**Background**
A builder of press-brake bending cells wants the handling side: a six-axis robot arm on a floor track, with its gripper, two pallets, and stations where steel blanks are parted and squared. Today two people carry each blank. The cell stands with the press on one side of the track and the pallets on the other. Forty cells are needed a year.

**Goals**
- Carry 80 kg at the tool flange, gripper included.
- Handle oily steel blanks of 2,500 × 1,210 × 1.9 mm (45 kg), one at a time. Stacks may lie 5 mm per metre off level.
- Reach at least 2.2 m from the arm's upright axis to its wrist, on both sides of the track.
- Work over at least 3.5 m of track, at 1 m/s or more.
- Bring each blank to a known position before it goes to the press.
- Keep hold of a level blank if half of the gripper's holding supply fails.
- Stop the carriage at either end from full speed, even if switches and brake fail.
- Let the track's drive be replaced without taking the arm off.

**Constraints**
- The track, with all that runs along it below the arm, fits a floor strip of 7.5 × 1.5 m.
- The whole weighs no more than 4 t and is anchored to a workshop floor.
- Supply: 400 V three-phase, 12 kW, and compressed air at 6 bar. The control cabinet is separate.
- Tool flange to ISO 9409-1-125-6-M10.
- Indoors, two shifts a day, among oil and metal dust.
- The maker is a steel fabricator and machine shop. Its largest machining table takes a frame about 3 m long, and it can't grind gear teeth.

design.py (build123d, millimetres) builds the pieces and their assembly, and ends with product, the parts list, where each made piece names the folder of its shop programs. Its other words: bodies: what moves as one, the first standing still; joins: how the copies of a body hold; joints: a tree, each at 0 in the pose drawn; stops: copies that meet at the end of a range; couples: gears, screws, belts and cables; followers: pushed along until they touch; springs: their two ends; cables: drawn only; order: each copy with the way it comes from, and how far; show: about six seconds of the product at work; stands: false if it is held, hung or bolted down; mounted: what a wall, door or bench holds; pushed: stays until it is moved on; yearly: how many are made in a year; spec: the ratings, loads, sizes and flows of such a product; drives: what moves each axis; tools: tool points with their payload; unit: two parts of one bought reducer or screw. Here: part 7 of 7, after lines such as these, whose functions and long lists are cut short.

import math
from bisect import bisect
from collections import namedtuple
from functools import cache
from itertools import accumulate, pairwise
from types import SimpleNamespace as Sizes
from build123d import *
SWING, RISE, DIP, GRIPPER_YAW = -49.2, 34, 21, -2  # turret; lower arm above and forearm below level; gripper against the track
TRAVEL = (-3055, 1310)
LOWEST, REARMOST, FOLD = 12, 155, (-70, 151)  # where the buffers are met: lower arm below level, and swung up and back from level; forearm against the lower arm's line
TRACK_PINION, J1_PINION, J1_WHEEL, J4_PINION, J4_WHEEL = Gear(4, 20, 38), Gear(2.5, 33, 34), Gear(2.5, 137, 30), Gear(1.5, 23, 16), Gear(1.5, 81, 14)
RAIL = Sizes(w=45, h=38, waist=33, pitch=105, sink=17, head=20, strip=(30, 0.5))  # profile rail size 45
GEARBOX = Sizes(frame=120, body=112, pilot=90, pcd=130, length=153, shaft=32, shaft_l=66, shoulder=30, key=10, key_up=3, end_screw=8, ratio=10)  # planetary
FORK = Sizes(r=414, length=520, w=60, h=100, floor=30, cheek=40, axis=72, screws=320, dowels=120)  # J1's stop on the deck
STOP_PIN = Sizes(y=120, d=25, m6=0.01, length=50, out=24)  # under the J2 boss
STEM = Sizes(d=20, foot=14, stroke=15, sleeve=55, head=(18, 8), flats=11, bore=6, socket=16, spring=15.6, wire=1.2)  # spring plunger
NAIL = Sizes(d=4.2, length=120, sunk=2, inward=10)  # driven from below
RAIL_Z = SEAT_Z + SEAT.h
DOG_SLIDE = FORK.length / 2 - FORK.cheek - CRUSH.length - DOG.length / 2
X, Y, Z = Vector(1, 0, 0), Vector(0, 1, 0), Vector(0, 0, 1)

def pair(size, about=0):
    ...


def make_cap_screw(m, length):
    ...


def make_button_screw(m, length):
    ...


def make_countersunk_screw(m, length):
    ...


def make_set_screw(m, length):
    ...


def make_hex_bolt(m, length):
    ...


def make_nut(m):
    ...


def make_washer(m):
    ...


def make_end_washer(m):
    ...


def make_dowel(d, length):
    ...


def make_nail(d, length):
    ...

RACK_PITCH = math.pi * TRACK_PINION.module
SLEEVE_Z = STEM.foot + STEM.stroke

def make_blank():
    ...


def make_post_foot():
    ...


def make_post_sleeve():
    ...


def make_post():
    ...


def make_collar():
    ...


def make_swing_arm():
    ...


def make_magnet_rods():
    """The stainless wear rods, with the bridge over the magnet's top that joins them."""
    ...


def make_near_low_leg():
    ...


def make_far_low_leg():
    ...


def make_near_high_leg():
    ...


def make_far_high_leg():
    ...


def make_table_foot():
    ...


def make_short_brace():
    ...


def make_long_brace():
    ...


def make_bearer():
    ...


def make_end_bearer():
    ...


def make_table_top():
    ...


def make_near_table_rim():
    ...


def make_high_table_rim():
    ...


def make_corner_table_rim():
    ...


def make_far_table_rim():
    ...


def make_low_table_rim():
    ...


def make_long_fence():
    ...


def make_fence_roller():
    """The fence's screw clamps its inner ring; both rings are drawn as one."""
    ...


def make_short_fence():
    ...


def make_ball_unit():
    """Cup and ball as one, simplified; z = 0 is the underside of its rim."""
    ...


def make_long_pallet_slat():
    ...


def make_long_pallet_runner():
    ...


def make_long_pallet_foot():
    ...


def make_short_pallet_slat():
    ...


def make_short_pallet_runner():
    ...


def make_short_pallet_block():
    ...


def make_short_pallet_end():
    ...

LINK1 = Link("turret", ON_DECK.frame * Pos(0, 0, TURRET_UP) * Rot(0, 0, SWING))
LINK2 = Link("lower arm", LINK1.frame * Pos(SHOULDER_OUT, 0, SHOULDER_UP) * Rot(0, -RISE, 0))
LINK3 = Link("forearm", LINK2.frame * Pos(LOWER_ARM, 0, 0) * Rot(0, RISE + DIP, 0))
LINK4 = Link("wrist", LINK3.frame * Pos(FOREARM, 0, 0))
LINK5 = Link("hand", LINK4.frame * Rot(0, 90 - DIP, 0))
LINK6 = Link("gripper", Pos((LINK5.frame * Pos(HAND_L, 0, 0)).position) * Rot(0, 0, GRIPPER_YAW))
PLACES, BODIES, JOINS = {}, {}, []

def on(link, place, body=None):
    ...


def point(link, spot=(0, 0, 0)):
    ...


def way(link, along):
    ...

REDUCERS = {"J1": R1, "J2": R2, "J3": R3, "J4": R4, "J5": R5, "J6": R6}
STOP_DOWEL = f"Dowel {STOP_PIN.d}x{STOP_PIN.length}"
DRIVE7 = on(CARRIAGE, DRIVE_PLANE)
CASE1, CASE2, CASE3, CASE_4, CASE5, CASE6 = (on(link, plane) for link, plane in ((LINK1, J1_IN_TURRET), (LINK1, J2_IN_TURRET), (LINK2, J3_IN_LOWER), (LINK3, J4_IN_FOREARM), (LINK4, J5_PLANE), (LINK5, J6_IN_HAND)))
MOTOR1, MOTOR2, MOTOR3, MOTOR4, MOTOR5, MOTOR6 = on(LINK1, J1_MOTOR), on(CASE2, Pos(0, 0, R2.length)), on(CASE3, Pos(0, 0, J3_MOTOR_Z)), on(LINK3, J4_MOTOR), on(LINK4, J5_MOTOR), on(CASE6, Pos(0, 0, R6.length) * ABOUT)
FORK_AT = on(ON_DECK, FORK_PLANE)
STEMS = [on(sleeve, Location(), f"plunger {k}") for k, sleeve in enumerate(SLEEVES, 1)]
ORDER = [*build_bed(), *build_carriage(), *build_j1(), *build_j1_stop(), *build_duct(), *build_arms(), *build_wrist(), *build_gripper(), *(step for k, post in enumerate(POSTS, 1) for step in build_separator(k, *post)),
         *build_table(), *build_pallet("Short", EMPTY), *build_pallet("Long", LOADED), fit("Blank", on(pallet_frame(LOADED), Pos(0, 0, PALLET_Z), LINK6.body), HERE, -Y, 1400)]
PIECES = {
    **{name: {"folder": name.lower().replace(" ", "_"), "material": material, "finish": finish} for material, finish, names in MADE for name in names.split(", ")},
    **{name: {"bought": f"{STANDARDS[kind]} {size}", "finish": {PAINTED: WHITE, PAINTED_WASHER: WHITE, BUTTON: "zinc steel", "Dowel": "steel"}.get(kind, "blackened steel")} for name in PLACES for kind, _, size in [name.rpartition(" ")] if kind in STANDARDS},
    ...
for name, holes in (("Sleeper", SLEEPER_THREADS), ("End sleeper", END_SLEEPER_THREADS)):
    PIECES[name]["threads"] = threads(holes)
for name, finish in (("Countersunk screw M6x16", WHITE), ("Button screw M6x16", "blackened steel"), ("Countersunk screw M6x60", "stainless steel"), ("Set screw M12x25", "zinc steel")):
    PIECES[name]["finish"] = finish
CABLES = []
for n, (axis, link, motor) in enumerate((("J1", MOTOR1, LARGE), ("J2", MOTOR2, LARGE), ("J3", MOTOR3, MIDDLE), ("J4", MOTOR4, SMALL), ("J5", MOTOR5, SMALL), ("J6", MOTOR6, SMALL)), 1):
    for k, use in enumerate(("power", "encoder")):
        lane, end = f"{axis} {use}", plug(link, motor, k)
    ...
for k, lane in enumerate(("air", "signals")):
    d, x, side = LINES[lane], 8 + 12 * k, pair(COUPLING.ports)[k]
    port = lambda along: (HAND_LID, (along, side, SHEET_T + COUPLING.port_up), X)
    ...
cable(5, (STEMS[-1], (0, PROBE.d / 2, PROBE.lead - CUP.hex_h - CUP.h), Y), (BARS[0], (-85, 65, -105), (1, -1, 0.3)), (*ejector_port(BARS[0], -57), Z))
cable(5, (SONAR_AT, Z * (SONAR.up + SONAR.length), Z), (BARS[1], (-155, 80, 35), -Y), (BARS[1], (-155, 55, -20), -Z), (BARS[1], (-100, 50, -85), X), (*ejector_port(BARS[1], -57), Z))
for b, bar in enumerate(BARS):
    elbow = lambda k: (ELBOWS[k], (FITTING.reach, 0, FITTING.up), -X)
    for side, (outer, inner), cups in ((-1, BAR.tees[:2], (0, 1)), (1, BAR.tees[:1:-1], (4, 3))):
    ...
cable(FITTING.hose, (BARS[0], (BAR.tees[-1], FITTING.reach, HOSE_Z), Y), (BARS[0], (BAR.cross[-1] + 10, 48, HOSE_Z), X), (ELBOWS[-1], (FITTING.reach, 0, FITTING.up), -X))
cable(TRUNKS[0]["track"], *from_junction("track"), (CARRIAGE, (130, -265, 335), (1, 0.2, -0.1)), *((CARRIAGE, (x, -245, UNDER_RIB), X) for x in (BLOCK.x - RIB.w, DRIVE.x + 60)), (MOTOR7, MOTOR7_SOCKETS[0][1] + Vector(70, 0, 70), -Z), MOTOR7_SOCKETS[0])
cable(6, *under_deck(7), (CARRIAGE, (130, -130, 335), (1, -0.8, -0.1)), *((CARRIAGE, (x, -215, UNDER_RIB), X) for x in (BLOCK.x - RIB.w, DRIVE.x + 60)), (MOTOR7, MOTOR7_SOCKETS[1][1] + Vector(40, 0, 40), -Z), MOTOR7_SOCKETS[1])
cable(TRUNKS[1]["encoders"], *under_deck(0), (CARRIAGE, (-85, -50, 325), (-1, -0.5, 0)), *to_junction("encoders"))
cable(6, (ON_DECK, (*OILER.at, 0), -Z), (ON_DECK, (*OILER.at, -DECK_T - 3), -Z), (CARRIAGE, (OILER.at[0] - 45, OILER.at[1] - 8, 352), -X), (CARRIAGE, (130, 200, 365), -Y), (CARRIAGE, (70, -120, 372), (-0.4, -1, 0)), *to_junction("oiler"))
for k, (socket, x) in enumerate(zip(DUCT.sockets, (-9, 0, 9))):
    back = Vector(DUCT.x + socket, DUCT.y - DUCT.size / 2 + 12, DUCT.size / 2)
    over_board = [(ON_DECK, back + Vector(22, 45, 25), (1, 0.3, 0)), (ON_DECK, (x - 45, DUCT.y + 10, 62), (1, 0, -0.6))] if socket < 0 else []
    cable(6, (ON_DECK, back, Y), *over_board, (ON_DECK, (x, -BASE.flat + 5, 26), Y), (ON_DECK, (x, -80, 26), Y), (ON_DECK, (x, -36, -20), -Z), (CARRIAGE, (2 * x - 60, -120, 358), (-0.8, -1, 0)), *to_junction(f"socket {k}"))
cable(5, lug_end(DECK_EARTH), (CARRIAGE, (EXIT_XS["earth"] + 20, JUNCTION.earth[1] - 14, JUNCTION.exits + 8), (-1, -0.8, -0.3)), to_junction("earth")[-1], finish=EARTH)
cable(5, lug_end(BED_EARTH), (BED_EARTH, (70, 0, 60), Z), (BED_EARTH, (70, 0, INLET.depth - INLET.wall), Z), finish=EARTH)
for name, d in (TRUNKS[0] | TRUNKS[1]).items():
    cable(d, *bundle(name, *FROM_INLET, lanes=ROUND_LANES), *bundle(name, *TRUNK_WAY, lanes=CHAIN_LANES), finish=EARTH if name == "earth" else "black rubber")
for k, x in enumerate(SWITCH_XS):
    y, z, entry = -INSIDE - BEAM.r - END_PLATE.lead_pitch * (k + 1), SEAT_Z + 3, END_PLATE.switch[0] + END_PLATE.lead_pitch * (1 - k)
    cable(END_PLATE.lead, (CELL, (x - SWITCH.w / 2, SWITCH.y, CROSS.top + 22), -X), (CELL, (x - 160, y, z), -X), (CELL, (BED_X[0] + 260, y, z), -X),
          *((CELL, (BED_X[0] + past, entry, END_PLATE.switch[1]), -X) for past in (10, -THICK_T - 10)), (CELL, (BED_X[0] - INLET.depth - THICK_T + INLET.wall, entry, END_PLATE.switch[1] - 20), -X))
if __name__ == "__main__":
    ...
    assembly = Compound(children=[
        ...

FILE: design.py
        *[place * piece for piece in [make_magnet_rods()] for place in PLACES["Magnet rods"]],  # Magnet rods
        *[place * piece for piece in [make_swing_arm()] for place in PLACES["Swing arm"]],  # Swing arm
        *[place * piece for piece in [make_post_foot()] for place in PLACES["Post foot"]],  # Post foot
        *[place * piece for piece in [make_post()] for place in PLACES["Post"]],  # Post
        *[place * piece for piece in [make_post_sleeve()] for place in PLACES["Post sleeve"]],  # Post sleeve
        *[place * piece for piece in [make_collar()] for place in PLACES["Collar"]],  # Collar
        PLACES["Table top"][0] * make_table_top(),  # Table top-1
        PLACES["Near table rim"][0] * make_near_table_rim(),  # Near table rim-1
        PLACES["High table rim"][0] * make_high_table_rim(),  # High table rim-1
        PLACES["Corner table rim"][0] * make_corner_table_rim(),  # Corner table rim-1
        PLACES["Far table rim"][0] * make_far_table_rim(),  # Far table rim-1
        PLACES["Low table rim"][0] * make_low_table_rim(),  # Low table rim-1
        *[place * piece for piece in [make_table_foot()] for place in PLACES["Table foot"]],  # Table foot
        PLACES["Near low leg"][0] * make_near_low_leg(),  # Near low leg-1
        PLACES["Far low leg"][0] * make_far_low_leg(),  # Far low leg-1
        PLACES["Near high leg"][0] * make_near_high_leg(),  # Near high leg-1
        PLACES["Far high leg"][0] * make_far_high_leg(),  # Far high leg-1
        *[place * piece for piece in [make_short_brace()] for place in PLACES["Short brace"]],  # Short brace
        *[place * piece for piece in [make_long_brace()] for place in PLACES["Long brace"]],  # Long brace
        *[place * piece for piece in [make_bearer()] for place in PLACES["Bearer"]],  # Bearer
        PLACES["End bearer"][0] * make_end_bearer(),  # End bearer-1
        *[place * piece for piece in [make_fence_roller()] for place in PLACES["Fence roller"]],  # Fence roller
        PLACES["Long fence"][0] * make_long_fence(),  # Long fence-1
        PLACES["Short fence"][0] * make_short_fence(),  # Short fence-1
        *[place * piece for piece in [make_ball_unit()] for place in PLACES["Ball unit"]],  # Ball unit
        *[place * piece for piece in [make_short_pallet_runner()] for place in PLACES["Short pallet runner"]],  # Short pallet runner
        *[place * piece for piece in [make_short_pallet_slat()] for place in PLACES["Short pallet slat"]],  # Short pallet slat
        *[place * piece for piece in [make_nail(NAIL.d, NAIL.length)] for place in PLACES["Nail"]],  # Nail
        *[place * piece for piece in [make_short_pallet_end()] for place in PLACES["Short pallet end"]],  # Short pallet end
        *[place * piece for piece in [make_short_pallet_block()] for place in PLACES["Short pallet block"]],  # Short pallet block
        *[place * piece for piece in [make_long_pallet_runner()] for place in PLACES["Long pallet runner"]],  # Long pallet runner
        *[place * piece for piece in [make_long_pallet_slat()] for place in PLACES["Long pallet slat"]],  # Long pallet slat
        *[place * piece for piece in [make_long_pallet_foot()] for place in PLACES["Long pallet foot"]],  # Long pallet foot
        PLACES["Blank"][0] * make_blank(),  # Blank-1
        *[place * piece for piece in [make_cap_screw(5, 12)] for place in PLACES["Cap screw M5x12"]],  # Cap screw M5x12
        *[place * piece for piece in [make_cap_screw(5, 16)] for place in PLACES["Cap screw M5x16"]],  # Cap screw M5x16
        *[place * piece for piece in [make_cap_screw(5, 20)] for place in PLACES["Cap screw M5x20"]],  # Cap screw M5x20
        *[place * piece for piece in [make_cap_screw(5, 25)] for place in PLACES["Cap screw M5x25"]],  # Cap screw M5x25
        *[place * piece for piece in [make_cap_screw(5, 35)] for place in PLACES["Cap screw M5x35"]],  # Cap screw M5x35
        *[place * piece for piece in [make_cap_screw(5, 55)] for place in PLACES["Cap screw M5x55"]],  # Cap screw M5x55
        *[place * piece for piece in [make_cap_screw(6, 10)] for place in PLACES["Cap screw M6x10"]],  # Cap screw M6x10
        *[place * piece for piece in [make_cap_screw(6, 16)] for place in PLACES["Cap screw M6x16"]],  # Cap screw M6x16
        *[place * piece for piece in [make_cap_screw(6, 20)] for place in PLACES["Cap screw M6x20"]],  # Cap screw M6x20
        *[place * piece for piece in [make_cap_screw(6, 25)] for place in PLACES["Cap screw M6x25"]],  # Cap screw M6x25
        *[place * piece for piece in [make_cap_screw(6, 35)] for place in PLACES["Cap screw M6x35"]],  # Cap screw M6x35
        *[place * piece for piece in [make_cap_screw(6, 65)] for place in PLACES["Cap screw M6x65"]],  # Cap screw M6x65
        *[place * piece for piece in [make_cap_screw(8, 16)] for place in PLACES["Cap screw M8x16"]],  # Cap screw M8x16
        *[place * piece for piece in [make_cap_screw(8, 20)] for place in PLACES["Cap screw M8x20"]],  # Cap screw M8x20
        *[place * piece for piece in [make_cap_screw(8, 25)] for place in PLACES["Cap screw M8x25"]],  # Cap screw M8x25
        *[place * piece for piece in [make_cap_screw(8, 30)] for place in PLACES["Cap screw M8x30"]],  # Cap screw M8x30
        *[place * piece for piece in [make_cap_screw(8, 35)] for place in PLACES["Cap screw M8x35"]],  # Cap screw M8x35
        *[place * piece for piece in [make_cap_screw(8, 45)] for place in PLACES["Cap screw M8x45"]],  # Cap screw M8x45
        *[place * piece for piece in [make_cap_screw(8, 60)] for place in PLACES["Cap screw M8x60"]],  # Cap screw M8x60
        *[place * piece for piece in [make_cap_screw(10, 25)] for place in PLACES["Cap screw M10x25"]],  # Cap screw M10x25
        *[place * piece for piece in [make_cap_screw(10, 30)] for place in PLACES["Cap screw M10x30"]],  # Cap screw M10x30
        *[place * piece for piece in [make_cap_screw(10, 40)] for place in PLACES["Cap screw M10x40"]],  # Cap screw M10x40
        *[place * piece for piece in [make_cap_screw(10, 90)] for place in PLACES["Cap screw M10x90"]],  # Cap screw M10x90
        *[place * piece for piece in [make_cap_screw(12, 30)] for place in PLACES["Cap screw M12x30"]],  # Cap screw M12x30
        *[place * piece for piece in [make_cap_screw(12, 40)] for place in PLACES["Cap screw M12x40"]],  # Cap screw M12x40
        *[place * piece for piece in [make_cap_screw(12, 45)] for place in PLACES["Cap screw M12x45"]],  # Cap screw M12x45
        *[place * piece for piece in [make_cap_screw(12, 50)] for place in PLACES["Cap screw M12x50"]],  # Cap screw M12x50
        *[place * piece for piece in [make_cap_screw(16, 50)] for place in PLACES["Cap screw M16x50"]],  # Cap screw M16x50
        *[place * piece for piece in [make_cap_screw(16, 55)] for place in PLACES["Cap screw M16x55"]],  # Cap screw M16x55
        *[place * piece for piece in [make_cap_screw(16, 70)] for place in PLACES["Cap screw M16x70"]],  # Cap screw M16x70
        *[place * piece for piece in [make_cap_screw(16, 80)] for place in PLACES["Cap screw M16x80"]],  # Cap screw M16x80
        *[place * piece for piece in [make_cap_screw(16, 90)] for place in PLACES["Cap screw M16x90"]],  # Cap screw M16x90
        *[place * piece for piece in [make_cap_screw(16, 110)] for place in PLACES["Cap screw M16x110"]],  # Cap screw M16x110
        *[place * piece for piece in [make_cap_screw(20, 50)] for place in PLACES["Cap screw M20x50"]],  # Cap screw M20x50
        *[place * piece for piece in [make_cap_screw(5, 60)] for place in PLACES["Painted screw M5x60"]],  # Painted screw M5x60
        *[place * piece for piece in [make_cap_screw(8, 30)] for place in PLACES["Painted screw M8x30"]],  # Painted screw M8x30
        *[place * piece for piece in [make_cap_screw(10, 80)] for place in PLACES["Painted screw M10x80"]],  # Painted screw M10x80
        *[place * piece for piece in [make_button_screw(3, 6)] for place in PLACES["Button screw M3x6"]],  # Button screw M3x6
        *[place * piece for piece in [make_button_screw(3, 8)] for place in PLACES["Button screw M3x8"]],  # Button screw M3x8
        *[place * piece for piece in [make_button_screw(4, 10)] for place in PLACES["Button screw M4x10"]],  # Button screw M4x10
        *[place * piece for piece in [make_button_screw(4, 16)] for place in PLACES["Button screw M4x16"]],  # Button screw M4x16
        *[place * piece for piece in [make_button_screw(5, 12)] for place in PLACES["Button screw M5x12"]],  # Button screw M5x12
        *[place * piece for piece in [make_button_screw(6, 12)] for place in PLACES["Button screw M6x12"]],  # Button screw M6x12
        *[place * piece for piece in [make_button_screw(6, 16)] for place in PLACES["Button screw M6x16"]],  # Button screw M6x16
        *[place * piece for piece in [make_countersunk_screw(6, 10)] for place in PLACES["Countersunk screw M6x10"]],  # Countersunk screw M6x10
        *[place * piece for piece in [make_countersunk_screw(6, 16)] for place in PLACES["Countersunk screw M6x16"]],  # Countersunk screw M6x16
        *[place * piece for piece in [make_countersunk_screw(6, 25)] for place in PLACES["Countersunk screw M6x25"]],  # Countersunk screw M6x25
        *[place * piece for piece in [make_countersunk_screw(6, 60)] for place in PLACES["Countersunk screw M6x60"]],  # Countersunk screw M6x60
        *[place * piece for piece in [make_countersunk_screw(8, 25)] for place in PLACES["Countersunk screw M8x25"]],  # Countersunk screw M8x25
        *[place * piece for piece in [make_countersunk_screw(8, 30)] for place in PLACES["Countersunk screw M8x30"]],  # Countersunk screw M8x30
        PLACES["Countersunk screw M8x50"][0] * make_countersunk_screw(8, 50),  # Countersunk screw M8x50-1
        *[place * piece for piece in [make_countersunk_screw(12, 40)] for place in PLACES["Countersunk screw M12x40"]],  # Countersunk screw M12x40
        *[place * piece for piece in [make_set_screw(5, 6)] for place in PLACES["Set screw M5x6"]],  # Set screw M5x6
        *[place * piece for piece in [make_set_screw(8, 8)] for place in PLACES["Set screw M8x8"]],  # Set screw M8x8
        *[place * piece for piece in [make_set_screw(8, 12)] for place in PLACES["Set screw M8x12"]],  # Set screw M8x12
        *[place * piece for piece in [make_set_screw(8, 45)] for place in PLACES["Set screw M8x45"]],  # Set screw M8x45
        *[place * piece for piece in [make_set_screw(12, 25)] for place in PLACES["Set screw M12x25"]],  # Set screw M12x25
        *[place * piece for piece in [make_hex_bolt(20, 60)] for place in PLACES["Jack screw M20x60"]],  # Jack screw M20x60
        PLACES["Dowel 6x16"][0] * make_dowel(6, 16),  # Dowel 6x16-1
        *[place * piece for piece in [make_dowel(8, 20)] for place in PLACES["Dowel 8x20"]],  # Dowel 8x20
        *[place * piece for piece in [make_dowel(10, 24)] for place in PLACES["Dowel 10x24"]],  # Dowel 10x24
        *[place * piece for piece in [make_dowel(12, 28)] for place in PLACES["Dowel 12x28"]],  # Dowel 12x28
        *[place * piece for piece in [make_dowel(16, 50)] for place in PLACES["Dowel 16x50"]],  # Dowel 16x50
        PLACES["Dowel 25x50"][0] * make_dowel(STOP_PIN.d + STOP_PIN.m6, STOP_PIN.length),  # Dowel 25x50-1
        *[place * piece for piece in [make_nut(20)] for place in PLACES["Lock nut M20"]],  # Lock nut M20
        *[place * piece for piece in [make_nut(16)] for place in PLACES["Nut M16"]],  # Nut M16
        PLACES["End washer M6"][0] * make_end_washer(6),  # End washer M6-1
        *[place * piece for piece in [make_end_washer(8)] for place in PLACES["End washer M8"]],  # End washer M8
        *[place * piece for piece in [make_washer(6)] for place in PLACES["Washer M6"]],  # Washer M6
        *[place * piece for piece in [make_washer(8)] for place in PLACES["Washer M8"]],  # Washer M8
        *[place * piece for piece in [make_washer(8)] for place in PLACES["Painted washer M8"]],  # Painted washer M8
        *[place * piece for piece in [make_washer(12)] for place in PLACES["Washer M12"]],  # Washer M12
        *[place * piece for piece in [make_washer(16)] for place in PLACES["Washer M16"]],  # Washer M16
    ])


def hinge(name, carrier, moved, link, axis, reach=None):
    return {"name": name, "type": "hinge", "on": carrier, "moves": moved, "at": point(link), "axis": way(link, axis), **({"range": reach} if reach else {})}


def slide(name, carrier, moved, link, axis, reach):
    return {**hinge(name, carrier, moved, link, axis, reach), "type": "slide"}


def stop(joint, at, *between):
    return {"joint": joint, "at": at, "between": list(between)}


def drive(joint, size, k, rated, peak, speed):
    return {"joint": joint, "by": [f"{size} motor stator-{k}", f"{size} motor rotor-{k}"], "rated": rated, "peak": peak, "speed": speed, "brake": True}


def geared(follows, axis, gear):
    return {"follows": follows, "drive": axis, "ratio": REDUCERS[axis].ratio, "between": [f"{axis} {gear}-1", f"{axis} reducer output-1"], "unit": True}


product = {
    "name": "Press-brake tending robot on a floor track",
    "yearly": 40,
    "pieces": PIECES,
    "bodies": BODIES,
    "joins": JOINS,
    "joints": [
        {"name": "track", "type": "slide", "on": "frame", "moves": "carriage", "at": (0, 0, RAIL_Z + RAIL.h), "axis": (1, 0, 0), "range": TRAVEL},
        hinge("J1", "carriage", "turret", LINK1, Z, (-180 - SWING, 180 - SWING)),  # its ends lie along the track, away from press and pallets
        hinge("J2", "turret", "lower arm", LINK2, Y, (RISE - REARMOST, LOWEST + RISE)),
        hinge("J3", "lower arm", "forearm", LINK3, Y, [fold - RISE - DIP for fold in FOLD]),
        hinge("J4", "forearm", "wrist", LINK4, X, (-360, 360)),
        hinge("J5", "wrist", "hand", LINK5, Y, (-215 + DIP, 35 + DIP)),
        hinge("J6", "hand", "gripper", LINK6, Z, (-360, 360)),
        slide("J1 stop", "carriage", "J1 stop", on(FORK_AT, Pos(0, 0, FORK.axis)), X, pair(2 * DOG_SLIDE)),
        *(slide(stem.body, "gripper", stem.body, on(stem, Pos(0, 0, SLEEVE_Z)), Z, (0, STEM.stroke)) for stem in STEMS),
        hinge("track pinion", "carriage", "track pinion", DRIVE7, -Z), hinge("track rotor", "carriage", "track rotor", DRIVE7, -Z),
        hinge("J1 wheel", "turret", "J1 wheel", LINK1, Z), hinge("J1 rotor", "turret", "J1 rotor", MOTOR1, Z),
        hinge("J2 rotor", "turret", "J2 rotor", MOTOR2, Z), hinge("J3 rotor", "lower arm", "J3 rotor", MOTOR3, Z),
        hinge("J4 wheel", "forearm", "J4 wheel", CASE_4, Z), hinge("J4 rotor", "forearm", "J4 rotor", MOTOR4, Z),
        hinge("J5 pulley", "wrist", "J5 pulley", CASE5, Z), hinge("J5 rotor", "wrist", "J5 rotor", MOTOR5, -Z),
        hinge("J6 rotor", "hand", "J6 rotor", MOTOR6, Z)],
    "stops": [stop("track", TRAVEL[0], "Absorber rod-1", "Stop buffer-1"), stop("track", TRAVEL[1], "Absorber rod-2", "Stop buffer-3"),
              stop("J1 stop", -DOG_SLIDE, "Stop dog-1", "J1 buffer-1"), stop("J1 stop", DOG_SLIDE, "Stop dog-1", "J1 buffer-2"),
              stop("J2", RISE - REARMOST, "Lower arm-1", "J2 buffer-1"), stop("J2", LOWEST + RISE, "Lower arm-1", "J2 buffer-2"),
              *(stop("J3", fold - RISE - DIP, "Forearm-1", f"J3 buffer-{k}") for k, fold in enumerate(FOLD, 1)),
              *(stop(stem.body, at, f"Cup stem-{k}", f"Stem sleeve-{k}") for k, stem in enumerate(STEMS, 1) for at in (0, STEM.stroke))],
    "springs": [{"copy": f"Stem spring-{k}", "from": [stem.body, point(stem, Z * STEM.foot)], "to": ["gripper", point(stem, Z * (SLEEVE_Z + STEM.socket))]} for k, stem in enumerate(STEMS, 1)],
    "followers": [{"joint": "J1 stop", "between": ["Stop dog-1", f"{STOP_DOWEL}-1"], "pushed": True}],
    "couples": [
        {"follows": "track pinion", "drive": "track", "ratio": 360 / (RACK_PITCH * TRACK_PINION.teeth), "between": ["Track pinion-1", "Rack-1"]},
        {"follows": "track rotor", "drive": "track pinion", "ratio": GEARBOX.ratio, "between": ["Track gearbox sun-1", "Track gearbox output-1"], "unit": True},
        geared("J1 wheel", "J1", "centre gear"), {"follows": "J1 rotor", "drive": "J1 wheel", "ratio": -J1_WHEEL.teeth / J1_PINION.teeth, "between": ["J1 pinion-1", "J1 wheel-1"]},
        geared("J2 rotor", "J2", "input gear"), geared("J3 rotor", "J3", "input gear"),
        geared("J4 wheel", "J4", "centre gear"), {"follows": "J4 rotor", "drive": "J4 wheel", "ratio": -J4_WHEEL.teeth / J4_PINION.teeth, "between": ["J4 pinion-1", "J4 wheel-1"]},
        geared("J5 pulley", "J5", "input shaft"), {"follows": "J5 rotor", "drive": "J5 pulley", "between": ["Motor pulley-1", "Reducer pulley-1"], "belt": "J5 belt-1"},
        geared("J6 rotor", "J6", "input gear")],
    # Rated torques are at most the motor's, times the ratio, at about 80% efficiency; peaks are what reducers and gearbox bear.
    "drives": [drive("track", "Middle", 1, 3500, 6500, 1250), drive("J1", "Large", 1, 3500, 8000, 120), drive("J2", "Large", 2, 4900, 9800, 100), drive("J3", "Middle", 2, 2550, 5100, 120),
               drive("J4", "Small", 1, 400, 1000, 200), drive("J5", "Small", 2, 430, 900, 200), drive("J6", "Small", 3, 250, 600, 280)],
    "tools": [{"on": "Tool flange-1", "at": point(LINK6), "payload_kg": 80}],  # the gripper's own mass is part of the 80 kg; here they come on top of it
    "cables": CABLES,
    "order": ORDER,
    "show": [
        {"move": {"track": 250, "J1": -5, "J2": -7, "J3": 2, "J4": 0, "J5": 5, "J6": 5}, "seconds": 0.7},  # the blank is lifted clear of the separators
        {"move": {"track": 600, "J1": -13, "J2": -28, "J3": 8, "J4": 10, "J5": 20, "J6": 13}, "seconds": 0.8},  # and tipped, to peel it from the next
        {"move": {"track": -2000, "J1": 139, "J2": -52, "J3": 37, "J4": 0, "J5": 15, "J6": 42}, "seconds": 2.6},  # square to the press brake, which stands behind the track
        {"move": {"track": -2000, "J1": 139, "J2": -36, "J3": 12, "J4": 0, "J5": 44, "J6": 42}, "seconds": 1},  # the wrist follows the flange as it is bent
        {"move": {"track": -2000, "J1": 139, "J2": -52, "J3": 37, "J4": 0, "J5": 15, "J6": 42}, "seconds": 0.9}],
    "stands": False,
    # The bed's anchors are bonded into the floor; post feet and table feet are anchored by bolts that aren't drawn; foot plates and pallets only stand on the floor
    "mounted": [copy for copy in BODIES["frame"] if copy.startswith(("Anchor rod", "Floor plate", "Foot plate", "Post foot", "Table foot", "Long pallet foot", "Short pallet block"))],
    "spec": {"grams": 3100000, "volts": 400, "watts": 12000, "mates": [["Tool flange-1", "PCD 125"]]},  # the mass is an estimate
}
